**Kick-off: tracked solar panel installation lifter**

Contractors who build ground-mounted solar parks still carry most modules to the racks by hand. It is slow and it hurts backs. We want a self-propelled tracked lifter that carries a pallet of modules along the row, takes them off one at a time and lays them on the rack. One operator works it from wherever the rack can be seen best.

**Work**
- Modules measure 2278 × 1134 × 35 mm and weigh 28.5 kg.
- Rated load is 100 kg at the gripping head and 1,500 kg on the pallet carrier, 600 mm ahead of the fork heels. It must lay modules with the pallet on board.
- Module centres lie up to 4 m from the machine's centreline, on racks 0.8 to 2.5 m high and pitched up to 30°, long side along the row.
- Pallets come from the ground or from truck beds 1.2 m high. Sites swap forks between machines, so the carrier must accept ISO 2328 class 2 forks.
- Losing power, or one holding circuit, must not drop a module.

**Site**
- Soft ground, slopes to 8° with a full pallet, 3 km/h on the flat.
- −15 to 45 °C, rain and dust.
- An 8-hour shift without refuelling or recharging.

**Transport**
- At most 2.5 m wide and 2.8 m high when parked for the trailer, and 4.5 t with fluids.

**Business**
- 60 machines a year.
- Factory cost aim: €50,000. We have no budget for large dedicated tooling.

Processes and suppliers are open. Please come back with a layout, the load cases behind it, and a plain statement of any target that you can't meet or can't yet prove.

**Design reasoning**

## Two loads that tip the same machine

The pallet hangs ahead of the tracks and the module hangs far out. With the front idler 1.52 m ahead of the slew axis and the load centre at 2.85 m, the pallet tips with 1,500 × 9.81 × 1.33 m = 19.6 kN m. At full reach the boom adds to that when it points ahead.

I put the engine behind the slew axis and bolt 165 kg of plate to the rear wall. That plate gives back 165 × 9.81 × 2.61 m = 4.2 kN m. A load limiter covers the rest, because ballast for all of it would use up the 4.5 t.

## Reaching the rack and the pallet with one arm

The head must work both at the rack and over the pallet, about 3 m ahead of the slew axis.

| Option | Sized at the limits | Result |
|---|---|---|
| Fixed boom | 5.27 m from foot to wrist | can't draw back to the pallet |
| Two folding links of 2.64 m | parked over the pallet, the elbow stands 1.8 m above the line from foot to wrist, about 3.7 m up | breaks the 2.8 m height |
| One sliding stage | 2.76 m of stroke from a 2.35 m tube | doesn't fit |
| **Two sliding stages** | 1.38 m each | chosen |

One cylinder pushes the first stage. Ropes over a sheave draw the second out at the same rate, and a second pair draws it in.

The tubes are 150 × 140, 120 × 110 and 90 × 80, all with 6 mm walls. That leaves 9 mm on every side, so one pad thickness of 6.7 mm with a 2 mm shim serves throughout. With 100 kg and an estimated 175 kg of wrist, the middle tube bends by 2.7 kN × 4.0 m = 10.8 kN m at the outer mouth. Over 87 cm³ that is 124 MPa. The inner tube, at the middle one's mouth, has 2.7 kN × 2.5 m = 6.8 kN m over 44 cm³, or about 154 MPa. Both are before the tubes' own weight.

## Holding glass by its face

Clamps need the module's edges, which must lie close to the next module. Suction cups leave the edges free. Eight cups sit on two bars, in two circuits of four, connected crosswise so that either circuit holds a module level. One circuit holds 4 × 1,900 = 7,600 N against 981 N for 100 kg.

Rain sets the cups' size. With 115 mm cups of 520 N, one circuit would keep a twofold reserve on tilted wet glass for just one module of 28.5 kg. The 220 mm cups hold 1,900 N each, and so carry 28.5 × 1,900 / 520 = 104 kg there. At 30° that takes a friction of sin 30° / (7,600 / (2 × 104 × 9.81) − cos 30°) = 0.175, not yet measured. Knobs inside them bear the glass, which would otherwise bow into so wide a cup.

A free-hanging head would swing in the wind, so every wrist movement is powered. A cylinder and rocker linkage pitch the head, a self-locking worm drive turns it, a post plunges 200 mm, and a rotary actuator tilts the frame ±45°. A 12 bar valve limits the plunge: 1.2 MPa × 1,257 mm² = 1.5 kN.

## Getting the pallet on board

A fixed deck would need a second machine to load it. A two-stage fork mast at the front loads itself. Two rams lift the inner mast, and chains carry the forks twice as far, 1,400 mm in all.

## Power for a shift

At an assumed average of 10 kW, eight hours take 80 kWh. At €250 per kWh that battery would cost €20,000, or 40% of the cost aim. A 25 kW diesel with hydraulics wins. At full power it burns about 25 × 0.3 × 8 = 60 L in a shift, and the tank holds about 70 L above its pick-up pipe.

## What each axis needs and gets

| Axis | Needs | Has |
|---|---|---|
| Travel | 5.7 t on 8°: 7.8 kN, plus about 5.5 kN rolling | 2 × 2.8 kN m / 0.192 m = 29 kN |
| Slew | 21 kN m (estimate) × sin 8° = 2.9 kN m | 4.4 kN m rated |
| Boom lift | 21 kN m (estimate), of which 100 kg is 5.6 | 90 kN × 0.525 m, the shortest lever = 47 kN m |
| Telescope | 2 × 2.7 × sin 60° = 4.7 kN, plus tubes and pad friction | 37 kN at its 120 bar relief |
| Pitch | 2.7 kN × 0.49 m = 1.3 kN m, head level | 45 kN × 56 mm = 2.5 kN m at worst |
| Turn | 2.7 kN × 0.4 m × sin 19° = 0.35 kN m | 1.35 kN m |
| Plunge | 2.7 kN, the whole wrist to be safe | 12 kN as it lifts |
| Frame tilt | 45 kg and, to be safe, the whole wrist: 220 kg × 9.81 × 0.41 m × sin 45° = 0.63 kN m; with 100 kg, up to 30°: 275 kg × 9.81 × 0.41 m × sin 30° = 0.55 kN m | 0.72 kN m |
| Mast tilt | 14.7 kN × 1.11 m = 16.3 kN m, plus the mast | 2 × 73 kN × 0.186 m = 27 kN m |
| Fork lift | 14.7 kN, plus carriage and forks | 35 kN |

The slew brake holds 1,200 N m. That puts about 30 kN on the pinion's teeth and 38 kN on its lower bearing, which is rated for 108 kN static.

## Flat plate and straight tube

At 60 a year, castings and press tools would not pay for their patterns and dies. The cost aim therefore sets the style: sawn tube, cut plate and welding.

| Pieces | Material | Process and what it asks |
|---|---|---|
| Rails, booms, turret, mast | S355 | sawn or laser-cut, welded; pivot holes finished in line afterwards |
| Wings, tanks | S235 | laser-cut, folded; one bend radius for each sheet |
| Hood | DC01, 2 mm | laser-cut slots, bevelled roof |
| Sprockets | wear steel, 450 HB | laser-cut from 25 mm plate |
| Rollers, idlers | C45 | turned; treads and rims induction hardened |
| Pins, slew pinion | 42CrMo4 | turned (pinion teeth hobbed), hardened, ground |
| Pads, rope sheaves | PA6 | milled, turned |
| Counterweight | S235 | two 40 mm plates, plasma-cut |

The engine, pump, valves, cylinders, slewing ring, worm drive, travel drives, rubber tracks and forks are bought.

## Hoses that have to turn

Lines rise through a window in the pedestal and the middle of the slewing ring. A steel dog meets a stop at ±170° of slew, before the hoses wind up. Pipes run under a tray beside the boom, and a drag chain with a 120 mm bend radius takes the hoses to the tip. A small valve bank there serves the wrist, so only two oil hoses travel with the telescope. The wrist has its own pump section and keeps its flow while other axes move.

## Building it, and getting back in

1. Weld and paint the chassis with its track frames.
2. Fit rollers, idlers, drives and tracks.
3. Bolt on the counterweight; lower in the power pack, tanks and controls; then fit the hood.
4. Fit the slewing ring and the turret.
5. Nest the boom on a bench, shim its pads, then pin it on.
6. Add the wrist and vacuum frame, then the mast.
7. Lay hoses and loom, fill, bleed and test.

An L-shaped roof lid lets the power pack and both tanks out without removing the hood. Two holes in the turret's base reach every ring screw as it slews.

## Check against the brief

| Target | Verdict |
|---|---|
| 100 kg at the head | lifting force met; cup force met level; on a wet 30° rack not shown until the friction of 0.175 is measured, and the cups must grow if it is lower; boom strength with shock and fatigue to be worked out, stability to be tested |
| 1,500 kg on the forks | force met by rams and tilt cylinders; mast strength and stability to be tested |
| Laying with the pallet on board | to be tested; with 1,500 kg aboard, 100 kg at full reach ahead is **not allowed**: up to 21 kN m against 16.5 on the load chart. Question for the buyer: is less reach enough there? |
| 4 m out, 0.8 to 2.5 m high, 30° | met: 4.7 m level and 4.5 m tilted, at 2.5 m height |
| Ground and 1.2 m truck bed | met: fork tops reach 1.43 m |
| ISO 2328 class 2 | met: 407 mm over the lips |
| No dropped module | cup force met level; grip on wet glass, valves and circuits to be tested; how long the reservoirs hold without power must be worked out |
| One operator, best view | radio remote drawn; range to be tested |
| Soft ground | not shown: 5.7 t on 2 × 1.57 × 0.32 m is 56 kPa on average; the peak under the idlers must be worked out |
| 3 km/h | not shown: no margin for track slip, so the pump must grow if a trial falls short; and allowed only with up to 500 kg on the forks: 250°/s × 0.192 m = 3.0 km/h; **missed** with more, where the limiter holds it to 1.8 km/h. Question for the buyer, to be answered before release: is that enough with a pallet on board? |
| 8° with full pallet | drive force met; grip and stability to be tested, with less reach allowed; above 6° picking a module off it is **missed**: that takes 11.5 kN m, and the chart has 10.1 at 8°. It needs more ballast, or a lighter pallet if the buyer agrees |
| −15 to 45 °C, rain, dust | to be tested |
| 8-hour shift | met on calculated fuel use |
| 2.5 m wide | met: 2.19 m over the door hinges |
| 2.8 m high | met: 2.44 m over the wrist hoses, boom level |
| 4.5 t | to be weighed: my estimate by groups is 3,950 kg dry, about 4.1 t filled |
| €50,000 | not costed; plate, stock tube and the diesel serve it |

Weak spots that stay open:
- Above 40° of boom lift the hanger no longer hangs plumb, since the worm drive would meet the boom. With more than 45 kg on the cups the limiter stops the lift there.
- With such a load the frame tilt should stop at 30°, but it has no angle sensor, so the limiter can't see to that. One must be fitted before release; until then the operator has to keep to 30°. At 45°, 100 kg would ask for 275 kg × 9.81 × 0.41 m × sin 45° = 0.78 kN m, which is over the rated 0.72 but within the 0.80 that the actuator gives at 180 bar.
- The mast's channels clear the ground by only 130 mm when upright; the rails clear it by 200.
- The boom's section sizes are uncommon, so supply must be confirmed.
- The telescope cylinder's lugs stand on a 6 mm wall, whose local stress must be worked out before a strain-gauge test at stall.

design.py (build123d, millimetres) builds the pieces and their assembly, and ends with product, the parts list, where each made piece names the folder of its shop programs. Its other words: bodies: what moves as one, the first standing still; joins: how the copies of a body hold; joints: a tree, each at 0 in the pose drawn; stops: copies that meet at the end of a range; loops: pins that close a linkage; couples: gears, screws, belts and cables; springs: their two ends; cables: drawn only; order: each copy with the way it comes from, and how far; show: about six seconds of the product at work; yearly: how many are made in a year; spec: the ratings, loads, sizes and flows of such a product; drives: what moves each axis; tools: tool points with their payload. Part 1 of 7:

FILE: design.py
"""Tracked solar panel installation lifter: a diesel-hydraulic crawler with a fork mast, a telescopic boom and a vacuum frame.

Every link has its own frame with X forward, Y up and Z to the machine's right, so that its side plates lie in XY and its pins along Z.
"""
import math
from collections import namedtuple
from functools import cache

from build123d import *


SLEW, SLEW_RANGE = 2, (-170, 170)
LIFT, LIFT_RANGE = 25, (-3, 60)
STAGE_OUT, STAGE_STROKE = 660, 1380  # each of the two telescope stages
PITCH, PITCH_RANGE = -12, (-40.7, 77)  # head against boom, the cylinder's whole stroke: the hanger hangs plumb up to 40 degrees of lift, where the worm drive nears the boom
TURN_RANGE, PLUNGE_STROKE, FRAME_TILT_RANGE = (-170, 170), 200, (-45, 45)
MAST_TILT, MAST_TILT_RANGE = 3, (-6, 12)
MAST_OUT, MAST_STROKE = 50, 700  # inner mast; the forks go twice as far
OIL_BAR, TELESCOPE_BAR, SLEW_BAR = 180, 120, 150  # main relief; port reliefs of the telescope's piston side and of the slew

# ---- Chassis
RAIL_H, RAIL_W, BEAM_WALL = 180, 100, 8
CLEARANCE, RAIL_TOP, RAIL_REAR = 200, 380, -300
BAY_Z, HALF_WIDTH = 590, 1090  # inner and outer edge of a wing
FRONT_BEAM, NOSE_X = 100, 1955
CROSS_X, CROSS_W, CROSS_H, CROSS_Y = (400, 1150), 160, 120, 275
STUB_H, STUB_Y, RIB_T = 80, 260, 12
DECK_Y, DECK_T, REAR_X, KNEE_X, SKIRT_H, WING_BEND_R = 655, 5, -1050, 1765, 80, 8
WING_LINE = ((REAR_X, DECK_Y), (KNEE_X, DECK_Y), (NOSE_X, RAIL_TOP), (NOSE_X, RAIL_TOP - FRONT_BEAM))
TUB_FRONT, FLOOR_T, TUB_T = 350, 15, 12
FLOOR_Y = RAIL_TOP + FLOOR_T
WEIGHT_T, WEIGHT_PLATES, WEIGHT_Y, WEIGHT_Z, WEIGHT_BOLT = 40, 2, (400, 645), 540, (65, 380)  # 165 kg on the tub's rear wall against the load on the forks
OUTRIGGER_X, OUTRIGGER_T, WING_RIB_X = (-350, 330), 8, (850, 1400)
PEDESTAL_W, PEDESTAL_T, PEDESTAL_WINDOW = 320, 20, (140, 300)
SEAT_D, SEAT_BORE, SEAT_T, SPIGOT_H = 490, 240, 30, 4
SLEW_STOP_H, SLEW_STOP_T, SLEW_STOP_TAPER = 50, 25, 0.3  # inside the slewing ring
SHELF_X, SHELF_T = (500, 900), 6
RIB_GROMMET, LAMP_GROMMET, PAN_GROMMET = (6, 12), (6, 16), (25, 32)  # bore, hole
LAMP_Z, LAMP_FOOT_Y, LAMP_SIZE = 850, 490, (45, 100, 150)

# ---- Tracks
TRACK_Z, TRACK_W, TRACK_LINKS = 900, 320, 83
SPROCKET_X, IDLER_X, WHEEL_Y = -50, 1520, 225
WHEEL_R, CARCASS, TREAD_H = 180, 25, 20
GUIDE_H, GUIDE_Z, GUIDE_ROOM, TOOTH_HOLE = 24, (22, 50), 12, (28, 32)  # guide lugs, the room beside them, and sprocket holes
SPROCKET_TEETH, SPROCKET_T, SPROCKET_TIP_R = 23, 25, 200
FRAME_X, FRAME_Y, FRAME_W, FRAME_T, FRAME_BEND_R = (170, 1610), (100, 328), 290, 8, 10
ROLLER_X, ROLLER_Y, ROLLER_D, ROLLER_WAIST = [255 + 240 * k for k in range(5)], 125, 160, 84
TOP_ROLLER, TOP_SPAN, TOP_BRACKET_T = (735, 404), 224, 10
TOP_ROLLER_D, TOP_WAIST, TOP_BORE = 120, 68, 50
ROLLER_SPAN, ROLLER_END_GAP = FRAME_W - 2 * FRAME_T, 7
AXLE_END_D, AXLE_SLOT, AXLE_THREAD = 25, 25.4, 27
SEAL_W, SEAL_ROOM, ROLLER_SEAL, IDLER_SEAL, COLLAR_GAP, COLLAR_T = 8, 11, 50, 60, 1, 6  # lip seals and the collars that they run on
FRAME_END_T, FRAME_RIB_Y, TOOTH_WINDOW = 20, 210, (130, 45)
COVER_AT, COVER_SIZE, COVER_BOLTS, COVER_T = (925, 222), (190, 125), 77, 4
DRIVE_PLATE_Z, DRIVE_SPIGOT, DRIVE_HUB, DRIVE_BOLT_R, SPROCKET_BOLT_R, DRIVE_BOLTS = (-95, -70), 190, 230, 115, 131, 9
DRIVE_GUSSET, DRIVE_GUSSET_Y = (90, 42), 84
IDLER_RIM, IDLER_HUB_D, IDLER_HUB_W, IDLER_AXLE_D, AXLE_SHOULDER = 36, 130, 134, 50, 2.5
YOKE_X, YOKE_H, YOKE_T, YOKE_BACK_T, YOKE_Z, YOKE_BOLT_Y = (1292, 1570), 80, 20, 25, ROLLER_SPAN / 2 - 1, (-5, 25)
GUIDE_X, BULKHEAD_X, SPRING_X, RECOIL_D, RECOIL_WIRE, RECOIL = (1300, 1525), (852, 872), 992, 106, 21, 40
SPRING_ROD_END, ROD_GUIDE_X = YOKE_X[0] + YOKE_BACK_T + 19, (1090, 1150, 1170)  # the rod's room in the ram, and the ram's end
B6208, B6306, SEAT_SHOULDER = (40, 80, 18), (30, 72, 19), 3.5  # ball bearings: bore, outside, width

# ---- Hood and what it covers
HOOD_Z, HOOD_TOP, HOOD_BEVEL, HOOD_T, HOOD_BEND_R = 1080, 1215, 50, 2, 3
EAVES_Y = HOOD_TOP - HOOD_BEVEL
ROOF_HOLE, ROOF_NOTCH_Z = 520, 400
GRILLE_SLOT, GRILLE_PITCH, GRILLE_GROUP, GRILLE_Y = (88, 22), 110, 462, [722 + 78 * k for k in range(6)]
DOOR_SPLIT, DOOR_W, DOOR_Y, DOOR_GAP = -370, 524, (661, 1104), 3
DOOR_SLOT, DOOR_SLOT_X, DOOR_SLOT_Y = (98, 28), (122, 267, 412), [707 + 44 * k for k in range(9)]
LATCH_X, LATCH_Y, LATCH_CUP, LATCH_SCREW_Y, HINGE_Y, HINGE_D = 85, 883, (80, 76), 46, (745, 1020), 12
VENT_X, VENT_SLOT, VENT_Y = -975, (66, 34), [729 + 72 * k for k in range(6)]
POST_X, REAR_POST_Z, POST_T, HOOD_SCREW_Y = 295, 1030, 10, [678 + 115 * k for k in range(5)]
HATCH_Y, HATCH_Z, HATCH_LAP, HATCH_SCREW_Y, REAR_SLOT, CLINCH_HOLE = (690, 1140), 450, 25, (740, 915, 1090), (88, 18), 8.7
STOP_BUTTON, BEACON = (1080, 960), (-740, 835)  # height and side, on the rear panel; X and Z, on the roof
ROOF_LID_X, ROOF_LID_Z, ROOF_LID_LAP, CAP_HOLE, CAP_RISE = (-965, -325), 590, 22, 90, 10  # the power pack lifts out here
TANK_BAY_X, TANK_BAY_Z = 265, (-995, -515)  # the lid's other leg: the tanks' flanges come straight up through it, and each tank once it is slid inboard
ROOF_SCREW_X, ROOF_SCREW_Z = (230, -200, -630), (560, 190, -180, -550, -920)
TANK_SIZE, TANK_T, TANK_LID_T, TANK_FOOT_X, TANK_BOLT_Z, TANK_PORT_R = (580, 340, 400), 3, 6, 190, 215, 78
TANK_PORT_D, TANK_RING_D, TANK_RING_T, TANK_FLANGE_D = 125, 184, 12, 180  # wide enough to clean the tank by hand
DRAIN_Z, DRAIN_D, DRAIN_PITCH, DRAIN_BOSS, DRAIN_ROOM = -150, 16, 1.5, (35, 15), 64
SUCTION_D, FILTER_Z, SUCTION_Z, OIL_CAP_X = 50, -28, 36, -58  # 38 bore: 81 L/min at 1.2 m/s
SENDER_PLUG = (55, 22)  # on the fuel filler's flange: X and height
OIL_TANK, FUEL_TANK = (0, -835), (-740, -835)  # X and Z
ENGINE_X, CRANK_Y, ENGINE_FEET, MOUNT_H = -640, 610, (210, 190), 40
BELL_Z, PUMP_BOLT = -310, 53  # SAE A flange
PUMP_FLANGE_T, PUMP_ENDS, PUMP_PORTS = 12, (182, 227), (60, 145, 205)  # from the flange: two main sections, and a small one for the wrist
FAN_Y, FAN_D, FAN_Z = 810, 380, (340, 385)
RADIATOR_Z, RADIATOR_W, RADIATOR_D, RADIATOR_Y, CORE_Y, RADIATOR_BOLT = 440, 620, 90, (560, 1130), (610, 1070), 240
PARTITION_Z, PARTITION_T, PARTITION_LEAD, PARTITION_GROMMET = RADIATOR_Z + RADIATOR_D / 2, 3, (-270, 720), (32, 40)
FLOOR_SENSOR, TILT_SENSOR_BOLT, EARTH_BOLT = (-250, 260), 38, (100, -330)  # Z and X
VALVE_X, VALVE_SECTIONS, VALVE_PITCH, VALVE_BOLT_Z = 700, 7, 50, 235
BATTERY, BATTERY_BOLT, FUSE_BOX, FUSE_BOLT = (-720, 835), 170, (-400, 835), 70
CONTROL_BOX, BOX_SIZE, BOX_BOLT, BOX_LID_SCREW = (0, 835), (440, 110, 300), 235, (208, 138)
BOARD_SIZE, BOARD_T, BOARD_Z, BOARD_X, BOARD_Y = (200, 120), 1.6, (-66, 66), -85, 14
BOARD_HOLES = [(x, y) for x in (-95, -32, 32, 95) for y in (-55, 55)]
OUTPUT_X, OUTPUT_Y, INPUT_X, INPUT_Y, BUS_X, SUPPLY_PLUG = [-68 + 24 * k for k in range(7)], 46, (50, 76), -46, (-76, -50), (-90, 30)  # the plugs on a board
RECEIVER_X, RECEIVER_BOLT = 130, 90

# ---- Slew and turret
MODULE, RING_TEETH, PINION_TEETH, BACKLASH = 5, 100, 17, 0.3
RING_Y, RING_RACE_D, RING_BORE, RING_BOLT_R, RING_BOLTS, TURRET_BOLT_R, TURRET_BOLTS = (HOOD_TOP, 1275), 400, 300, 222, 12, 175, 10
SPIGOT_D = RING_RACE_D + 0.1  # centres each half of the slewing ring
PINION_R, PINION_ANGLE = MODULE * (RING_TEETH + PINION_TEETH) / 2, 118.8  # the pinion faces a tooth of the ring
PINION_X, PINION_Z = PINION_R * math.cos(math.radians(PINION_ANGLE)), PINION_R * math.sin(math.radians(PINION_ANGLE))
TURRET_Y, TURRET_BASE_T, TURRET_R, TURRET_RECESS = 1285, 20, 300, 5  # the base reaches down round the ring by the depth of its recess
TURRET_FLOOR = TURRET_Y + TURRET_BASE_T
TURRET_X, TURRET_Z, TURRET_T, TURRET_FRONT_H = (-585, 260), 92, 12, 1600
TURRET_WEB_X, TURRET_SHELF_Y, WEB_T = 110, 1400, 10
HOUSING_D, HOUSING_SPIGOT, HOUSING_H, UPPER_BEARING, MOTOR_BOLT_R = 150, 110, 250, 200, 65  # heights from the turret's underside
B22210, B6210 = (50, 90, 28), (50, 90, 20)  # the brake's 1200 N m put 38 kN on the lower bearing (C0 108 kN) and 8 kN on the upper (C0 23 kN)
KEY_SEAT, KEY_SIZE, KEY_DEPTH, KEY_ANGLES, HUB_KEY_DEPTH = (238, 328), (14, 9), 5.5, (0, 180), 3.8  # DIN 6885
MOTOR_FLANGE_T, MOTOR_DOWEL, DOWEL_DEPTH, MOTOR_SHAFT_D, MOTOR_SHAFT_Z = 10, (8, 24), 16, 70, (-16, 96)  # two dowels take the motor's torque into the housing
RING_ACCESS_D = 30  # the slew brings each of the ring's screws under one of two holes in the turret's base
HOUSING_PLUG, ENCODER_BOLT = (45, 170), (-40, 26)  # the plug's bearing and height
BOOM_FOOT, LIFT_BASE = (-520, 1875), (195, 1490)

# ---- Boom, measured from the foot pin as it stands
BOOM_Y, BOOM_WALL = 120, 6
Tube = namedtuple("Tube", "h w tail mouth")
OUTER, MIDDLE, INNER = Tube(150, 140, -550, 1800), Tube(120, 110, 280, 2530), Tube(90, 80, 1090, 3690)
WIDE_PAD, NARROW_PAD, PAD_CORNER, PAD_HOLES, PEG_D, DOWEL_HOLE, PAD_HOLE_D = (70, 40), (70, 20), 5, 18, 8, 7.98, 8.2
PAD_PLAY, PAD_INSET, PAD_EDGE = 0.3, 40, 19  # the narrow pads lie in pairs, by the corners of the tube that they carry
PAD_GAP, SHIM_T = (OUTER.h - MIDDLE.h) / 2 - BOOM_WALL, 2  # the same on all four sides; a shim of 0.5 to 4 is picked to suit the tubes, and later the wear
CHEEK_T, THIN_CHEEK_T = 12, 10
COLLAR_X, COLLAR_Y, SOLE_T, PAD_KEY_HOLE = (2486, 2575), (15, 340), 6, 18  # the second collar
LIFT_EYE, SADDLE_X, SADDLE_T, SADDLE_BOLT_Z, SADDLE_EAR = (1735, -80), 1690, 20, 55, 20
TELESCOPE_BASE, TELESCOPE_EYE = (290, 300), (2530, 300)
ROPE_SHEAVE, TAIL_SHEAVE, ROPE_R, ROPE_Z, ROPE_D = (2566, 215), (225, 101), 45, 7, 6
TAIL_LUG_Z, ROPE_STUD, ROPE_SLOT, KEEP_T, KEEP_BOLT = (MIDDLE.w / 2 - BOOM_WALL - 8, MIDDLE.w / 2 - BOOM_WALL), (248, 14), 7, 10, (30, 20)  # heights and sides
FERRULE_D, ROPE_DROP, ROPE_NOTCH, ROPE_NOTCH_IN = 12.5, 4.5, 30, 8  # each rope end dips through a notch, so that its ferrule stands 4 off the sliding tube
STOP_X, PITCH_BASE, ROCKER_FOOT, ROCKER_TOP, WRIST = 3280, (3320, 245), (3741, 120), (3815, 286), (3830, 170)
TRAY_X, TRAY_Y, TRAY_Z, TRAY_W, TRAY_H, TRAY_T, TRAY_BRACKET_X = (-70, 1640), 120, 185, 150, 50, 3, (450, 1000, 1560)
PIPE_Y, PIPE_Z, PIPE_D, LOOM_D = 92, [125 + 23 * k for k in range(6)], 16, 12  # four pipes 16 x 2 for oil, two 16 x 1 for the looms
CHAIN_H, CHAIN_W, CHAIN_PITCH, CHAIN_BEND, CHAIN_ENDS, CHAIN_SCREW_Z = 60, 100, 75, (590, 274), (1500, 3240), 25
HOSE_BOW_X, HOSE_BOW_R = 1725, 65  # where the hoses turn back from the pipes into the drag chain
CHAIN_R = CHAIN_BEND[1] - TRAY_Y - TRAY_T - CHAIN_H / 2
ARM_AT, ARM_SIZE, ARM_Z, WRIST_VALVE_Z, WRIST_VALVE_BOLT = (3325, 365), 50, (-50, 290), 190, 80

# ---- Wrist, measured from the pitch pin
HEAD_PIN, HEAD_Z, HEAD_FLOOR, HEAD_BASE_T, ROCKER_Z, LINK_Z, LINK_T = (125, 30), 84, -130, 15, 62, 42, 10
ROCKER_BOW, ROCKER_TIE_D, ROCKER_TIE_Y = 16, 20, 20
LINK_W, LINK_WAIST, LINK_WAIST_R = 62, 40, 250  # the waist clears the boom's nose with the head right down
TURN_X, WORM_D, WORM_Y, WORM_BOLTS, FLANGE_D, FLANGE_Y, FLANGE_BOLT_R = 86, 240, -178, (55, 45), 270, (-248, -233), 107
TURN_STOP_R, TURN_STOP_T, TURN_STOP_W, TURN_STOP_ROOT, TURN_DOG_H, TURN_STOP_ANGLE = 122, 12, 20, 60, 20, -60  # the stop stands to the left of the boom
UNION_X, UNION_Y, UNION_Z = -335, [-370 - 32 * k for k in range(5)], -125  # where the hoses are fast on the hanger
LEG_X, LEG_W, LEG_D, LEG_T, LEG_TOP, LEG_FOOT = -315, 100, 120, 6, -236, -985
ARM_TOP_LINE = ((LEG_X + LEG_D / 2, -410), (10, FLANGE_Y[0]))
ARM_LOW_LINE = ((170, FLANGE_Y[0]), (170, -335), (LEG_X + LEG_D / 2, -590))
POST_SIZE, POST_Y, POST_PIN_Y = (90, 70), (-990, -520), -628
POST_DRAIN_D, POST_DRAIN_H, NECK_DRAIN_D = 8, 12, 12  # rain runs in at the top of post and neck
TILT_Y, TILT_D, TILT_Z, TILT_BOLT_R, FOOT_T, FOOT_BOLTS = -1060, 110, 84, 35, 12, (30, 66)
# vacuum frame, measured from the tilt axis
DISC_Y, DISC_T, DISC_BOLT_R, NECK_D, NECK_WALL, NECK_BOLT_R = -75, 10, 115, 160, 5, 55
BAR_X, BAR_Y, BAR_SIZE, BAR_WALL, BAR_Z, END_SIZE, END_WALL, END_Z, END_HOLES = 178, -265, 50, 4.5, 570, 40, 3, (430, 1085), (530, 690, 870, 1030)
PAN_Z, PAN_H, PAN_T, PAN_LID_T, PAN_SCREW_Z = 375, 98, 4, 2, (120, 320)
PAN_X, PAN_Y = BAR_X - BAR_SIZE / 2, BAR_Y - BAR_SIZE / 2
BACKING_T, BACKING_Z = 12, 100
CUP_X, CUP_Z, CUP_Y, CUP_D, TAB_T = 228, (390, 780), -391, 220, 8
HANDLE_Z, HANDLE_H, HANDLE_D, HANDLE_R = 495, 130, 12, 35
VACUUM_X, VACUUM_Z, VACUUM_BOLT = 70, 230, 110
PAN_BOLT_Z, MONITOR_Z, MONITOR_BOLT, MONITOR_SIZE = 175, -250, 54, (42, 50, 90)

# ---- Mast, measured from its pivot
MAST_PIVOT, TILT_BASE, TILT_EYE, BRACKET_BOLT = (1905, 425), (1160, 400), (-75, 181), (45, 20)
CHANNEL, MAST_X, OUTER_Z, INNER_Z = (140, 45, 16), 160, 350, 302
OUTER_Y, INNER_Y = (-295, 1150), (-245, 1235)
MAST_REAR = MAST_X - CHANNEL[0] / 2
TIE_T, SIDE_T, LOWER_TIE_Y, MID_TIE_Y, TOP_TIE_Y, CROWN_Y, INNER_TIE_Y = 25, 20, 80, 905, 1125, 1205, (-190, 60, 270)
PIVOT_Z = OUTER_Z + SIDE_T / 2  # pivots and tilt cylinders work in line, on the outer channels
RAM_X, RAM_Z, RAM_BORE, RAM_ROD, RAM_LENGTH = 20, 290, 50, 35, 840
RAM_HOLE, RAM_COLLAR_D, RAM_COLLAR_T = RAM_BORE + 11, 96, 20
MAST_SENSOR_Z, DRAW_WIRE_X, DRAW_WIRE_H, WIRE_EYE_H = 100, 47, 85, 14  # on the lower tie: the height sensor to the right, the tilt sensor to the left
SHEAVE_AT, SHEAVE_Z, SHEAVE_R, SHEAVE_W, LEAF_CHAIN = (60, 1120), (205, 0, -205), 45, 34, 20
MAST_ROLLER_D, INNER_ROLLER_Y, CARRIAGE_ROLLER_Y, CARRIAGE_Z = 107.4, (-170, 280), (-125, 235), 254
CARRIAGE_STOP, CARRIAGE_OVERRUN = (60, 20, 25), 40  # length, height and depth of a stop; its distance past the full lift leaves room to set the chains
CARRIAGE_STOP_Y = CARRIAGE_ROLLER_Y[1] + MAST_ROLLER_D / 2 + MAST_STROKE - MAST_OUT + CARRIAGE_OVERRUN
FORK_BAR_X, FORK_BAR_Y, FORK_BAR_H, FORK_BAR_Z = (265, 305), (-222, 185), 70, 500  # ISO 2328 class 2: 407 over the lips
LIP_W, LIP_H, LIP_ANGLE, NOTCH, NOTCH_PITCH, FORK_GATE = 16, 13, 20, 16.4, 110, 110  # ISO 2328 class 2 lip; latch notches above, and the gate below at which a fork comes off
ANCHOR_X, ANCHOR_Y = 131, -70
FORK, FORK_Z, FORK_Y, HOOK_PLAY, HOOK_DROP, FORK_LATCH_X = (100, 40, 1200), (330, -440), (-330, 250), 1, 3, 294
BACKREST_X, BACKREST_POST, BACKREST_KNEE, BACKREST_LEAN, BACKREST_RISE, BACKREST_BEND_R = 300, (60, 35), 200, 5, 555, 300
BACKREST_RAIL, BACKREST_WALL, BACKREST_POST_WALL, BACKREST_MID, SLAT, SLAT_PITCH, BACKREST_BOLT_X = 35, 2.5, 3, 212, 25, 168, 288
CRUSH_SLEEVE, CRUSH_HOLE = (21.3, 4), 21.5  # tube that keeps an M12 bolt from crushing a hollow section
MODULE_SIZE, MODULE_X, MODULE_CELLS, MODULE_GUARD = (1134, 35, 2278), 1108, (6, 24), 95

# ---- Cylinders: bore, rod, stroke, closed length, pin, width of the base eye and of the rod eye
Ram = namedtuple("Ram", "bore rod stroke closed pin base_w eye_w")
LIFT_RAM = Ram(80, 45, 830, 1033, 35, 42, OUTER.w - 2)
TELESCOPE_RAM = Ram(63, 35, STAGE_STROKE, TELESCOPE_EYE[0] - TELESCOPE_BASE[0] - STAGE_OUT, 30, 42, MIDDLE.w - 2)
PITCH_RAM = Ram(63, 28, 200, 329, 25, 78, 44)
PLUNGE_RAM = Ram(40, 25, PLUNGE_STROKE, LEG_TOP - POST_PIN_Y, 25, 86, POST_SIZE[1] - 2 * BOOM_WALL - 2)
TILT_RAM = Ram(80, 35, 70, 656, 30, 42, 68)
PISTON, GLAND, LUG_Z = 30, 30, 22

# ---- Pins and their bosses
PIN_FIT, PIN_FLOAT, PIN_HEAD_T, PRESS, BUSH_PRESS = 0.06, 0.7, 6, 0.02, 0.06  # pin holes have their nominal size, and are made in line after welding
PIN_FLAT, KEEPER, KEEPER_GAP = 1, (10, 24), 0.3  # a flat on each head, so far outside the shank, lies against a keeper
SHAFT_SEAT, AXLE_SEAT, WHEEL_SEAT = 0.012, -0.012, -0.02  # bearing seats over their nominal size: k5 on the shaft that turns, g6 on axles that stand, N7 in wheels
PIN_BOLT = {25: 12, 30: 12, 35: 16, 50: 20}
BIG_WASHER = {12: (13, 37, 3), 16: (17, 50, 3), 20: (22, 60, 4)}  # ISO 7093
WASHER_M8, WASHER_M10 = (8.4, 16, 1.6), (10.5, 20, 2)  # ISO 7089
Clip = namedtuple("Clip", "t groove slot width lug gap hole")
CLIP_25, CLIP_50 = Clip(1.2, 23.9, 1.3, 3, 4.4, 4.2, 2), Clip(2, 47, 2.15, 5.1, 6.9, 6.3, 2.5)  # DIN 471
HEAVY_WASHER = (13, 35, 5)  # DIN 6340, M12: it bridges a slot
BUSH = {25: (28, 25), 30: (34, 30), 35: (39, 30), 50: (55, 40)}  # ISO 3547 wrapped bushes: outside, length
BOSS_D = {25: 45, 30: 50, 35: 60, 50: 80}
FOOT_PIN, LIFT_BASE_PIN = (50, 2 * (TURRET_Z + TURRET_T)), (35, 2 * (TURRET_Z + TURRET_T))  # diameter, grip
LIFT_ROD_PIN, PIVOT_PIN = (35, OUTER.w + 2 * CHEEK_T), (35, 92)
CYLINDER_PIN, TELESCOPE_PIN, ROPE_PIN = (30, 2 * (LUG_Z + CHEEK_T)), (30, MIDDLE.w + 2 * THIN_CHEEK_T), (25, MIDDLE.w + 2 * THIN_CHEEK_T)
WRIST_PIN, LINK_PIN, ROCKER_PIN = (30, 2 * (HEAD_Z + LINK_T)), (25, 2 * (HEAD_Z + LINK_T)), (25, 2 * (ROCKER_Z + LINK_T))
EAR_PIN, SHEAVE_PIN = (25, LEG_W), (25, SHEAVE_W + 2 + 2 * LINK_T)
FOOT_BOSS, WRIST_BOSS, LINK_BOSS, ROCKER_BOSS = (50, 2 * TURRET_Z - 2), (30, 2 * HEAD_Z - 2), (25, 2 * HEAD_Z - 2), (25, 2 * ROCKER_Z - 2)
LINK_EYE, PIVOT_BOSS = (25, 38), (35, 60)
CLEAR = {3: 3.4, 4: 4.5, 5: 5.5, 6: 6.6, 8: 9, 10: 11, 12: 13.5, 16: 17.5, 20: 22}  # ISO 273 clearance holes
COARSE = {3: 0.5, 4: 0.7, 5: 0.8, 6: 1, 8: 1.25, 10: 1.5, 12: 1.75, 16: 2, 20: 2.5}


# ---- Drawing aids
CUT = Mode.SUBTRACT
FORE, AFT, UP, DOWN, RIGHT, LEFT = (1, 0, 0), (-1, 0, 0), (0, 1, 0), (0, -1, 0), (0, 0, 1), (0, 0, -1)


def about(half, middle=0):
    return (middle - half, middle + half)


def polar(r, angle, at=(0, 0)):
    return (at[0] + r * math.cos(math.radians(angle)), at[1] + r * math.sin(math.radians(angle)))


def ring_of(r, count, start=0, at=(0, 0)):
    return [polar(r, start + 360 * k / count, at) for k in range(count)]


def four(a, b, at=(0, 0)):
    return [(at[0] + i * a, at[1] + j * b) for i in (1, -1) for j in (1, -1)]


def bearing_to(a, b):
    return math.degrees(math.atan2(b[1] - a[1], b[0] - a[0]))


def block(x, y, z, mode=Mode.ADD):
    """A box between the given spans."""
    with Locations((sum(x) / 2, sum(y) / 2, sum(z) / 2)):
        Box(abs(x[1] - x[0]), abs(y[1] - y[0]), abs(z[1] - z[0]), mode=mode)


def drum(d, axis, span, *places, mode=Mode.ADD):
    """Cylinders along an axis; a place is (y, z) for X, (z, x) for Y and (x, y) for Z."""
    plane = {"X": Plane.YZ, "Y": Plane.ZX, "Z": Plane.XY}[axis].offset(sum(span) / 2)
    with Locations(*[plane.location * Pos(*p) for p in places or [(0, 0)]]):
        Cylinder(d / 2, abs(span[1] - span[0]), mode=mode)


def outline(*corners, mode=Mode.ADD):
    """A polygon in the sketch; a third number rounds that corner."""
    if sum(a[0] * b[1] - a[1] * b[0] for a, b in zip(corners, corners[1:] + corners[:1])) < 0:
        corners = corners[::-1]
    face = Face(Wire.make_polygon([c[:2] for c in corners]))
    for x, y, r in (c for c in corners if len(c) > 2):
        face = face.fillet_2d(r, [face.vertices().sort_by_distance((x, y, 0))[0]])
    add(face, mode=mode)


def oblong(a, b, r=0, mode=Mode.ADD):
    """A rectangle between two spans, with corners of radius r."""
    outline(*[(*p, r) if r else p for p in ((a[0], b[0]), (a[1], b[0]), (a[1], b[1]), (a[0], b[1]))], mode=mode)


def mirrored(*corners):
    """The corners of one half of an outline, and those of the other."""
    return [*corners, *[(-c[0], *c[1:]) for c in corners[::-1]]]


def discs(d, *places, mode=Mode.ADD):
    with Locations(*places):
        Circle(d / 2, mode=mode)


def holes(d, *places):
    discs(d, *places, mode=CUT)


def slots(size, *places, turn=0):
    with Locations(*places):
        SlotOverall(*size, rotation=turn, mode=CUT)


def tangent(point, centre, r, hand):
    """Where a line from a point touches a circle; hand 1 passes it on the left."""
    return polar(r, bearing_to(centre, point) - hand * math.degrees(math.acos(r / math.dist(point, centre))), centre)


def lug(left, right, centre, r):
    """An ear from a base line to a round end."""
    outline(left, tangent(left, centre, r, 1), centre, tangent(right, centre, r, -1), right)
    discs(2 * r, centre)


def beside(line, gap):
    """The polyline that runs at a gap to the right of another."""
    ways = [bearing_to(a, b) for a, b in zip(line, line[1:])]
    turns = [(a, (b - a + 180) % 360 - 180) for a, b in zip(ways[:1] + ways, ways + ways[-1:])]
    return [polar(gap / math.cos(math.radians(turn / 2)), way + turn / 2 - 90, p) for p, (way, turn) in zip(line, turns)]


def folded(line, t, r):
    """The section of a sheet whose outside follows a line that turns right at each bend, with inner radius r."""
    inner = beside(line, t)
    outline(line[0], *[(*p, r + t) for p in line[1:-1]], line[-1], inner[-1], *[(*p, r) for p in inner[-2:0:-1]], inner[0])


def hollow_section(a, b, wall, at=(0, 0)):
    """EN 10219 rectangular hollow section."""
    with Locations(at):
        RectangleRounded(a, b, 2 * wall)
        RectangleRounded(a - 2 * wall, b - 2 * wall, wall, mode=CUT)


def gear_outline(teeth, backlash, start=0):
    """Involute teeth of 20 degrees, the first at the start angle."""
    pitch = MODULE * teeth / 2
    base, root, tip = pitch * math.cos(math.radians(20)), pitch - 1.25 * MODULE, pitch + MODULE
    involute = lambda r: math.degrees(math.tan(a := math.acos(min(base / r, 1))) - a)
    half = lambda r: 90 / teeth - math.degrees(backlash / 2 / pitch) + involute(pitch) - involute(r)
    low, edges = max(base, root), []
    for k in range(teeth):
        a = start + 360 * k / teeth
        for hand in (-1, 1):
            edges.append(Edge.make_spline([Vector(polar(r, a + hand * half(r))) for r in (low + (tip - low) * f for f in (0, 0.15, 0.4, 0.7, 1))]))
            if low > root:
                edges.append(Edge.make_line(polar(root, a + hand * half(low)), polar(low, a + hand * half(low))))
        edges.append(Edge.make_three_point_arc(polar(tip, a - half(tip)), polar(tip, a), polar(tip, a + half(tip))))
        edges.append(Edge.make_three_point_arc(polar(root, a + half(low)), polar(root, a + 180 / teeth), polar(root, a + 360 / teeth - half(low))))
    face = Face(Wire(edges))
    add(face if face.normal_at().Z > 0 else -face)


def tapped_hole(d, z, depth, way):
    """A blind thread in the end of a shaft at z, with the tap drill running on to its point."""
    core, deep = d - COARSE[d], depth + 4 * COARSE[d]
    core = math.ceil(core * 10) / 10 if core > 13 else math.floor(core * 10) / 10
    outline((0, z), (d / 2, z), (d / 2, z + way * depth), (core / 2, z + way * depth), (core / 2, z + way * deep), (0, z + way * (deep + 0.3 * core)), mode=CUT)


def both_ends(*corners):
    """The (r, z) profile of a turned piece that is the same at both ends."""
    return [*corners, *[(c[0], -c[1]) for c in corners[::-1]]]


def aim(point, way):
    """A place whose z points the given way."""
    return Plane(origin=point, x_dir=(0, 1, 0) if abs(way[0]) > 0.99 else Vector(1, 0, 0) - Vector(way) * way[0], z_dir=way).location


def spot(frame, x=0, y=0, z=0):
    return [round(v, 3) for v in (frame * Pos(x, y, z)).position]


def heading(frame, way):
    return [round(v, 6) for v in (frame * Pos(*way)).position - frame.position]


def within(frame, other, point):
    """X and Y, in one frame, of a point of another."""
    return tuple((frame.inverse() * other * Pos(*point)).position)[:2]


def toward(frame, a, b):
    return frame * Pos(*a) * Rot(0, 0, bearing_to(a, b))


# ---- The links' frames
BASE = Plane(origin=(0, 0, 0), x_dir=(0, -1, 0), z_dir=(-1, 0, 0)).location
TURRET = BASE * Rot(0, SLEW, 0)
PINION = TURRET * Pos(PINION_X, TURRET_Y, PINION_Z) * Rot(0, -PINION_ANGLE, 0) * Rot(-90, 0, 0)
ENCODER = TURRET * Pos(PINION_X, TURRET_Y, -PINION_Z) * Rot(0, PINION_ANGLE, 0) * Rot(-90, 0, 0)
BOOM = TURRET * Pos(*BOOM_FOOT) * Rot(0, 0, LIFT)
HEAD = BOOM * Pos(*WRIST) * Rot(0, 0, PITCH)
FRAME = HEAD * Pos(LEG_X, TILT_Y)
TURN_STOP = HEAD * Pos(TURN_X, 0) * Rot(0, TURN_STOP_ANGLE, 0)
MAST = BASE * Pos(*MAST_PIVOT) * Rot(0, 0, MAST_TILT)
BACKREST = MAST * Pos(BACKREST_X, BACKREST_KNEE) * Rot(0, 0, BACKREST_LEAN)
TRACKS = [BASE * Pos(0, 0, s * TRACK_Z) for s in (1, -1)]
LINK_END = within(BOOM, HEAD, HEAD_PIN)
ROCKER_LENGTH, LINK_LENGTH = math.dist(ROCKER_FOOT, ROCKER_TOP), math.dist(ROCKER_TOP, LINK_END)
ROCKER, LINK = toward(BOOM, ROCKER_FOOT, ROCKER_TOP), toward(BOOM, ROCKER_TOP, LINK_END)
LIFT_TOP, TILT_TOP = within(TURRET, BOOM, LIFT_EYE), within(BASE, MAST, TILT_EYE)
LIFT_LENGTH, PITCH_LENGTH, TILT_LENGTH = math.dist(LIFT_BASE, LIFT_TOP), math.dist(PITCH_BASE, ROCKER_TOP), math.dist(TILT_BASE, TILT_TOP)
LIFT_LINE, PITCH_LINE = toward(TURRET, LIFT_BASE, LIFT_TOP), toward(BOOM, PITCH_BASE, ROCKER_TOP)
TILT_LINES = [toward(BASE * Pos(0, 0, s * PIVOT_Z), TILT_BASE, TILT_TOP) for s in (1, -1)]
PLUNGE_LINE = HEAD * Pos(LEG_X, LEG_TOP) * Rot(0, 0, -90) * Rot(180, 0, 0)
SLOPE = bearing_to(WING_LINE[1], WING_LINE[2])
LAMP_FOOT = (NOSE_X - (LAMP_FOOT_Y - RAIL_TOP) / math.tan(math.radians(-SLOPE)), LAMP_FOOT_Y)
LAMP_WAY, LAMP_LEAD = (*polar(1, SLOPE + 90), 0), polar(-60, SLOPE, LAMP_FOOT)
WING_Z = (BAY_Z + HALF_WIDTH) / 2


# ---- Chassis
def make_rail():
    with BuildPart() as rail:
        with BuildSketch(Plane.YZ.offset(RAIL_REAR)):
            hollow_section(RAIL_H, RAIL_W, BEAM_WALL)
        extrude(amount=NOSE_X - FRONT_BEAM - RAIL_REAR)
    return rail.part


def make_front_beam():
    with BuildPart() as beam:
        with BuildSketch():
            hollow_section(FRONT_BEAM, FRONT_BEAM, BEAM_WALL)
        extrude(amount=BAY_Z, both=True)
        drum(8, "Y", (-FRONT_BEAM / 2, -FRONT_BEAM / 4), mode=CUT)  # vent and drain
    return beam.part


def cross_tube(width, height, length):
    with BuildPart() as tube:
        with BuildSketch():
            hollow_section(width, height, BEAM_WALL)
        extrude(amount=length / 2, both=True)
        drum(8, "Y", (-height / 2, -height / 4), mode=CUT)  # vent and drain
    return tube.part


def make_cross_member():
    return cross_tube(CROSS_W, CROSS_H, 2 * (BAY_Z - RAIL_W))


def make_pedestal_beam():
    return cross_tube(RAIL_W, RAIL_H, 2 * (BAY_Z - RAIL_W))


def make_track_stub():
    return cross_tube(CROSS_W, STUB_H, TRACK_Z - FRAME_W / 2 - BAY_Z)


RIB_X = [x for middle in CROSS_X for x in about((CROSS_W + RIB_T) / 2, middle)]


def make_stub_cheek():
    low, frame = CLEARANCE + 2 * BEAM_WALL, TRACK_Z - FRAME_W / 2
    with BuildPart() as cheek:  # spreads the stub's moment over the rail's whole height
        with BuildSketch(Plane.YZ):
            outline((low, BAY_Z), (RAIL_TOP - 2 * BEAM_WALL, BAY_Z), (FRAME_Y[1] - FRAME_T - FRAME_BEND_R, frame), (low, frame))
        extrude(amount=RIB_T / 2, both=True)
    return cheek.part


ENGINE_MOUNTS = [(z, ENGINE_X + x) for x, z in four(*ENGINE_FEET)]
RADIATOR_BOLTS = [(RADIATOR_Z, x) for x in about(RADIATOR_BOLT, ENGINE_X)]
EXHAUST = (-330, -960)


def make_tub_floor():
    with BuildPart() as floor:
        with BuildSketch(Plane.ZX):
            oblong(about(BAY_Z), (REAR_X, TUB_FRONT))
            holes(12, *ENGINE_MOUNTS)
            holes(10, *RADIATOR_BOLTS, EARTH_BOLT)
            holes(6, *[(z, FLOOR_SENSOR[1]) for z in about(TILT_SENSOR_BOLT, FLOOR_SENSOR[0])])
            holes(70, EXHAUST, (0, 0))
            oblong(about(120), about(100, ENGINE_X), 30, CUT)  # to drain the sump
        extrude(amount=FLOOR_T)
    return floor.part


def make_tub_side():
    with BuildPart() as side:
        with BuildSketch():
            oblong((REAR_X, TUB_FRONT), (FLOOR_Y, DECK_Y))
        extrude(amount=TUB_T / 2, both=True)
    return side.part


WEIGHT_BOLTS = four(*WEIGHT_BOLT, (sum(WEIGHT_Y) / 2, 0))


def make_tub_rear():
    with BuildPart() as rear:
        with BuildSketch(Plane.YZ):
            oblong((FLOOR_Y, DECK_Y), about(BAY_Z - TUB_T))
            holes(CLEAR[16], *WEIGHT_BOLTS)
        extrude(amount=TUB_T)
    return rear.part


def make_counterweight():
    with BuildPart() as weight:
        with BuildSketch(Plane.YZ):
            oblong(WEIGHT_Y, about(WEIGHT_Z), 30)
            holes(CLEAR[16], *WEIGHT_BOLTS)
        extrude(amount=-WEIGHT_T)
    return weight.part


PARTITION_BOLTS = [(x, y) for x in about(RADIATOR_W / 2 - 10, ENGINE_X) for y in (DECK_Y + 45, CORE_Y[1] + 30)]
PARTITION_X, PARTITION_TOP = (REAR_X + TUB_T, TUB_FRONT - HOOD_T - 4), HOOD_TOP - HOOD_T - 8


def make_partition():
    (rear, front), face = PARTITION_X, PARTITION_Z + PARTITION_T
    with BuildPart() as wall:  # the fan draws cool air from the right-hand bay through the core, and blows it out past the engine
        with BuildSketch(Plane.ZX.offset(FLOOR_Y)):
            folded([(face - 40, front), (face, front), (face, rear)], PARTITION_T, PARTITION_T)
        extrude(amount=EAVES_Y - 5 - FLOOR_Y)
        with BuildSketch(Plane.XY.offset(PARTITION_Z)):
            outline((rear, EAVES_Y - 5), (front - 12, EAVES_Y - 5), (front - 12 - HOOD_BEVEL, PARTITION_TOP), (rear + HOOD_BEVEL, PARTITION_TOP))
        extrude(amount=PARTITION_T)
        with BuildSketch(Plane.XY.offset(PARTITION_Z)):
            oblong(about(RADIATOR_W / 2 - 25, ENGINE_X), CORE_Y, 15)
            discs(CLEAR[8] + 2, *PARTITION_BOLTS)
            discs(PARTITION_GROMMET[1], PARTITION_LEAD)
        extrude(amount=PARTITION_T, mode=CUT)
    return wall.part


DECK_BOLTS = [(z, x) for tank in (OIL_TANK, FUEL_TANK) for x, z in four(TANK_FOOT_X, TANK_BOLT_Z, tank)] + [(z, FUSE_BOX[0]) for z in about(FUSE_BOLT, FUSE_BOX[1])]
DECK_BOLTS += [(z, x) for (middle, z), half in ((CONTROL_BOX, BOX_BOLT), (BATTERY, BATTERY_BOLT)) for x in about(half, middle)]


def wing(hand):
    """hand: 1 on the right, -1 on the left. Each has the bolt holes for what stands on it."""
    with BuildPart() as sheet:
        with BuildSketch():
            folded(WING_LINE, DECK_T, WING_BEND_R)
        extrude(amount=(HALF_WIDTH - BAY_Z) / 2, both=True)
        drum(CLEAR[8], "Y", (DECK_Y - DECK_T, DECK_Y), *[(z - hand * WING_Z, x) for z, x in DECK_BOLTS if hand * z > 0], mode=CUT)
        if hand < 0:  # under the tanks' drain plugs
            drum(DRAIN_ROOM, "Y", (DECK_Y - DECK_T, DECK_Y), *[(z + DRAIN_Z + WING_Z, x) for x, z in (OIL_TANK, FUEL_TANK)], mode=CUT)
        for at, d in ((LAMP_FOOT, CLEAR[10]), (LAMP_LEAD, LAMP_GROMMET[1])):  # the lamp's stud, and its lead behind it
            with Locations(aim((*at, hand * (LAMP_Z - WING_Z)), LAMP_WAY)):
                Cylinder(d / 2, 4 * DECK_T, mode=CUT)
    return sheet.part


def make_right_wing():
    return wing(1)


def make_left_wing():
    return wing(-1)


def skirt(start):
    top, low = beside(WING_LINE, DECK_T), beside(WING_LINE, SKIRT_H)
    with BuildPart() as plate:
        with BuildSketch():
            outline((start, top[0][1]), (*top[1], WING_BEND_R), (*top[2], WING_BEND_R), top[3], low[3], (*low[2], 10), (*low[1], 10), (start, low[0][1]))
        extrude(amount=DECK_T / 2, both=True)
    return plate.part


def make_outer_skirt():
    return skirt(REAR_X)


def make_inner_skirt():
    return skirt(TUB_FRONT)


def make_outrigger():
    under, edge = DECK_Y - DECK_T, HALF_WIDTH - DECK_T
    with BuildPart() as plate:
        with BuildSketch(Plane.YZ):
            outline((FLOOR_Y + 10, BAY_Z), (under, BAY_Z), (under, edge), (DECK_Y - SKIRT_H, edge), (DECK_Y - SKIRT_H - 35, TRACK_Z - TRACK_W / 2, 60))
        extrude(amount=OUTRIGGER_T / 2, both=True)
    return plate.part


def make_rear_gusset():
    under, edge = DECK_Y - DECK_T, HALF_WIDTH - DECK_T
    with BuildPart() as plate:
        with BuildSketch(Plane.YZ):
            outline((RAIL_TOP, BAY_Z), (under, BAY_Z), (under, edge), (DECK_Y - SKIRT_H, edge))
        extrude(amount=OUTRIGGER_T / 2, both=True)
    return plate.part


RIB_LEAD = (DECK_Y - SKIRT_H / 2, -200)


def make_wing_rib():
    with BuildPart() as rib:
        with BuildSketch(Plane.YZ):
            oblong((DECK_Y - SKIRT_H + 10, DECK_Y - DECK_T), about((HALF_WIDTH - BAY_Z) / 2 - DECK_T))
            holes(RIB_GROMMET[1], RIB_LEAD)  # the lamp's lead
        extrude(amount=DECK_T)
    return rib.part


def make_pedestal_wall():
    with BuildPart() as wall:
        with BuildSketch():
            oblong((-PEDESTAL_W / 2, PEDESTAL_W / 2 - PEDESTAL_T), (FLOOR_Y, HOOD_TOP - SEAT_T))
            slots(PEDESTAL_WINDOW[::-1], (0, DECK_Y), turn=90)
        extrude(amount=-PEDESTAL_T)
    return wall.part


def ring_seat(stock=0):
    """Its face and the spigot that centres the slewing ring are skimmed on the welded pedestal; before that they have stock."""
    spigot, top = SPIGOT_D / 2, SEAT_T + SPIGOT_H
    with BuildPart() as seat:
        with BuildSketch(Plane.XZ):
            outline((SEAT_BORE / 2, 0), (SEAT_D / 2, 0), (SEAT_D / 2, SEAT_T + stock), (spigot + stock, SEAT_T + stock), (spigot + stock, top - 1 - stock), (spigot - 1, top), (SEAT_BORE / 2, top))
        revolve(axis=Axis.Z)
        drum(16, "Z", (0, top), *ring_of(RING_BOLT_R, RING_BOLTS), mode=CUT)
    return seat.part


def make_ring_seat():
    return ring_seat()


def slew_tooth():
    """One stands on the ring seat, one hangs from the turret; they meet at each end of the slew, before the hoses wind up."""
    waist, height = SEAT_BORE / 2 * math.tan(math.radians(90 - SLEW_RANGE[1] / 2)) - 0.02, (TURRET_Y - TURRET_RECESS - HOOD_TOP - SPIGOT_H) / 2
    root, tip = waist + SLEW_STOP_TAPER * height, waist - SLEW_STOP_TAPER * (SLEW_STOP_H - height)
    with BuildPart() as tooth:
        with BuildSketch(Plane.YZ.offset(SEAT_BORE / 2)):
            outline((0, -root), (SLEW_STOP_H, -tip), (SLEW_STOP_H, tip), (0, root))
        extrude(amount=SLEW_STOP_T)
    return tooth.part


def make_slew_stop():
    return slew_tooth()


def make_slew_dog():
    return slew_tooth()


def make_valve_shelf():
    with BuildPart() as shelf:
        with BuildSketch(Plane.ZX):
            oblong(about(BAY_Z - RAIL_W / 2 + 15), SHELF_X, 10)
            holes(CLEAR[10], *[(z, VALVE_X) for z in about(VALVE_BOLT_Z)])
        extrude(amount=SHELF_T)
    return shelf.part


def ear(half_base, height, r, pin, t):
    """A lug round a pin at the origin that stands on a face below it."""
    with BuildPart() as plate:
        with BuildSketch():
            lug((-half_base, -height), (half_base, -height), (0, 0), r)
            holes(pin, (0, 0))
        extrude(amount=t / 2, both=True)
    return plate.part


def make_pivot_lug():
    with BuildPart() as plate:
        with BuildSketch():
            oblong(about(34), (RAIL_TOP - MAST_PIVOT[1], 0))
            discs(68, (0, 0))
            holes(PIVOT_PIN[0], (0, 0))
        extrude(amount=(PIVOT_PIN[1] - PIVOT_BOSS[1] - 2) / 4, both=True)
    return plate.part


def make_tilt_lug():
    return ear(CROSS_W / 2 - 2 * BEAM_WALL, TILT_BASE[1] - CROSS_Y - CROSS_H / 2, 34, TILT_RAM.pin, CHEEK_T)


def make_lamp_housing():
    depth, height, width = LAMP_SIZE
    level = aim((0, 0, 0), LAMP_WAY).inverse()  # the stud is square to the wing's slope, and the lamp is set level on it
    with BuildPart() as lamp:
        with BuildSketch(Plane(level * Plane.YZ.offset(-14).location)):
            oblong((32, 32 + height), about(width / 2), 12)
        extrude(amount=depth)
        with Locations(level):
            block((depth - 20, depth - 16), (39, 25 + height), about(width / 2 - 7), CUT)  # the lens's seat behind the bezel
            block((depth - 16, depth), (41, 23 + height), about(width / 2 - 9), CUT)
            block((8, 28), (14, 34), about(18))
        drum(30, "Z", (0, 28))
        drum(10, "Z", (-18, 0))
    return lamp.part


def make_lamp_lens():
    depth, height, width = LAMP_SIZE
    with BuildPart() as lens:
        block((depth - 20, depth - 16), (39, 25 + height), about(width / 2 - 7))
        drum(18, "X", (depth - 16, depth - 14), *[(55 + 27 * i, 25 * j) for i in range(3) for j in range(-2, 3)])
    return lens.part


# ---- Track units
COVER_SCREWS = [(x, COVER_AT[1]) for x in about(COVER_BOLTS, COVER_AT[0])]


def make_track_frame():
    half, (low, top) = FRAME_W / 2, FRAME_Y
    with BuildPart() as frame:
        with BuildSketch(Plane.YZ.offset(FRAME_X[0])):
            folded([(low, half), (top, half), (top, -half), (low, -half)], FRAME_T, FRAME_BEND_R)
        extrude(amount=FRAME_X[1] - FRAME_X[0])
        with BuildSketch():
            outline((FRAME_X[1] - 80, low), (FRAME_X[1], low), (FRAME_X[1], low + 45))
            for x in ROLLER_X:  # the walls stand on the axles' ends
                discs(AXLE_SLOT, (x, ROLLER_Y))
                oblong(about(AXLE_SLOT / 2, x), (low, ROLLER_Y))
            discs(80, COVER_AT)
            discs(8, *COVER_SCREWS)
        extrude(amount=half, both=True, mode=CUT)
        with BuildSketch(Plane.ZX.offset(top)):
            oblong(about(IDLER_RIM / 2 + 8), (IDLER_X - WHEEL_R - RECOIL, FRAME_X[1] + 20), 10)
            oblong(about(GUIDE_Z[1] + GUIDE_ROOM), (FRAME_X[1] - RECOIL, FRAME_X[1] + 20), 10)  # the track's guide lugs pass here when the idler gives
        extrude(amount=-FRAME_T, mode=CUT)
    return frame.part


def make_frame_end():
    with BuildPart() as plate:
        with BuildSketch(Plane.YZ):
            oblong(FRAME_Y, about(FRAME_W / 2), FRAME_BEND_R + FRAME_T)
            slots(TOOTH_WINDOW, (WHEEL_Y, 0))  # the sprocket's teeth pass
        extrude(amount=-FRAME_END_T)
    return plate.part


def make_frame_rib():
    half, low, top, arch = ROLLER_SPAN / 2, FRAME_RIB_Y - WHEEL_Y, FRAME_Y[1] - FRAME_T - WHEEL_Y, RECOIL_D + 12
    with BuildPart() as rib:  # in line with a stub's cheek, and arched over the tensioner
        with BuildSketch(Plane.YZ):
            outline((low, -half), (top, -half, FRAME_BEND_R), (top, half, FRAME_BEND_R), (low, half))
            holes(arch, (0, 0))
            oblong((low, 0), about(arch / 2), mode=CUT)
        extrude(amount=RIB_T / 2, both=True)
    return rib.part


def make_drive_plate():
    reach, low, top = FRAME_X[0] - FRAME_END_T - SPROCKET_X, FRAME_Y[0] - WHEEL_Y + 10, FRAME_Y[1] - WHEEL_Y - 10
    with BuildPart() as plate:
        with BuildSketch():
            lug((reach, low), (reach, top), (0, 0), 145)
            holes(DRIVE_SPIGOT + 0.5, (0, 0))
            holes(CLEAR[12], *ring_of(DRIVE_BOLT_R, DRIVE_BOLTS))
        extrude(amount=(DRIVE_PLATE_Z[1] - DRIVE_PLATE_Z[0]) / 2, both=True)
    return plate.part

def make_drive_gusset():
    length, height = DRIVE_GUSSET
    with BuildPart() as gusset:  # the track pulls beside the drive plate
        with BuildSketch(Plane.ZX):
            outline((0, 0), (height, 0), (height, -15), (8, -length), (0, -length))
        extrude(amount=RIB_T / 2, both=True)
    return gusset.part


def make_top_bracket():
    foot = FRAME_Y[1] - TOP_ROLLER[1]
    with BuildPart() as plate:
        with BuildSketch():
            outline(*mirrored((72, foot), (50, 24, 8)))
            holes(AXLE_SLOT, (0, 0))
            oblong(about(AXLE_SLOT / 2), (0, 24), mode=CUT)  # the axle drops in from above
        extrude(amount=TOP_BRACKET_T / 2, both=True)
    return plate.part


def make_bulkhead():
    half, top = ROLLER_SPAN / 2, FRAME_Y[1] - FRAME_T - WHEEL_Y
    with BuildPart() as plate:
        with BuildSketch(Plane.YZ):
            outline((-45, -half), (top, -half, FRAME_BEND_R), (top, half, FRAME_BEND_R), (-45, half))
            holes(CLEAR[16], (0, 0))
        extrude(amount=BULKHEAD_X[1] - BULKHEAD_X[0])
    return plate.part


def make_yoke_guide():
    with BuildPart() as guide:
        with BuildSketch(Plane.YZ.offset(GUIDE_X[0])):
            Rectangle(20, 25)
        extrude(amount=GUIDE_X[1] - GUIDE_X[0])
    return guide.part


def make_yoke_arm():
    back = YOKE_X[0] + YOKE_BACK_T - IDLER_X
    with BuildPart() as arm:
        with BuildSketch():
            oblong((back, YOKE_X[1] - IDLER_X), about(YOKE_H / 2))
            holes(30.3, (0, 0))
        extrude(amount=YOKE_T / 2, both=True)
        drum(10, "X", (back, back + 22), *[(y, 0) for y in YOKE_BOLT_Y], mode=CUT)
        drum(8.5, "X", (back, back + 28), *[(y, 0) for y in YOKE_BOLT_Y], mode=CUT)
    return arm.part


YOKE_SCREWS = [(y, z) for y in YOKE_BOLT_Y for z in about(YOKE_Z - YOKE_T / 2)]


def make_yoke_back():
    with BuildPart() as plate:
        with BuildSketch(Plane.YZ):
            oblong((YOKE_BOLT_Y[0] - 20, YOKE_H / 2), about(YOKE_Z))  # its wings pass over the last roller
            discs(RECOIL_D, (0, 0))  # the spring's seat
            holes(CLEAR[20], (0, 0))
            holes(CLEAR[10], *YOKE_SCREWS)
        extrude(amount=YOKE_BACK_T)
    return plate.part


def make_grease_ram():
    length, (floor, gland, end) = SPRING_X - BULKHEAD_X[1], [x - BULKHEAD_X[1] for x in ROD_GUIDE_X]
    with BuildPart() as ram:
        drum(60, "X", (0, length))
        drum(RECOIL_D, "X", (length - 12, length))
        drum(50, "X", (length, end))
        drum(18, "Z", about(50), (COVER_AT[0] - BULKHEAD_X[1], 0))  # grease and relief valves
        drum(16, "X", (0, 28), mode=CUT)
        drum(38.1, "X", (floor, gland), mode=CUT)
        drum(30.1, "X", (gland, end), mode=CUT)
    return ram.part


def make_spring_rod():
    head = ROD_GUIDE_X[0] + RECOIL
    with BuildPart() as rod:  # holds the spring's preload, and slides into the ram as the spring gives
        drum(38, "X", (head, ROD_GUIDE_X[1]))
        drum(30, "X", (head, YOKE_X[0]))
        drum(20, "X", (head, SPRING_ROD_END))
    return rod.part


def make_recoil_spring():
    with BuildPart() as spring:
        with BuildSketch():
            Circle(RECOIL_D / 2)
            Circle(RECOIL_D / 2 - RECOIL_WIRE, mode=CUT)
        extrude(amount=YOKE_X[0] - SPRING_X)
    return spring.part


def make_valve_cover():
    with BuildPart() as cover:
        with BuildSketch():
            SlotOverall(*COVER_SIZE)
            holes(CLEAR[8], *[(x, 0) for x in about(COVER_BOLTS)])
        extrude(amount=COVER_T)
    return cover.part


def wheel(skin, width, bearing, bore=0):
    """A turned wheel with a seat for a bearing and its seal in each end; skin: its outside from the end toward the middle."""
    end, seat, shoulder = width / 2, (bearing[1] + WHEEL_SEAT) / 2, bearing[1] / 2 - SEAT_SHOULDER
    floor = end - SEAL_ROOM - bearing[2]
    relief = [(bore / 2, floor - 3), (shoulder, floor - 3)] if bore else []
    with BuildPart() as shell:
        with BuildSketch(Plane.XZ):
            outline(*both_ends(*relief, (shoulder, floor), (seat, floor), (seat, end - 0.8), (seat + 0.8, end), *skin))
        revolve(axis=Axis.Z)
    return shell.part


def roller(d, waist_d, span, bore=0):
    """Two treads on the track's running face, and a waist that clears its guide lugs."""
    end, r, waist = span / 2 - ROLLER_END_GAP, d / 2, GUIDE_Z[1] + 4
    return wheel([(r - 2, end), (r, end - 2), (r, waist), (waist_d / 2, waist)], 2 * end, B6306, bore)


def make_track_roller():
    return roller(ROLLER_D, ROLLER_WAIST, ROLLER_SPAN)


def make_top_roller():
    return roller(TOP_ROLLER_D, TOP_WAIST, TOP_SPAN, TOP_BORE)
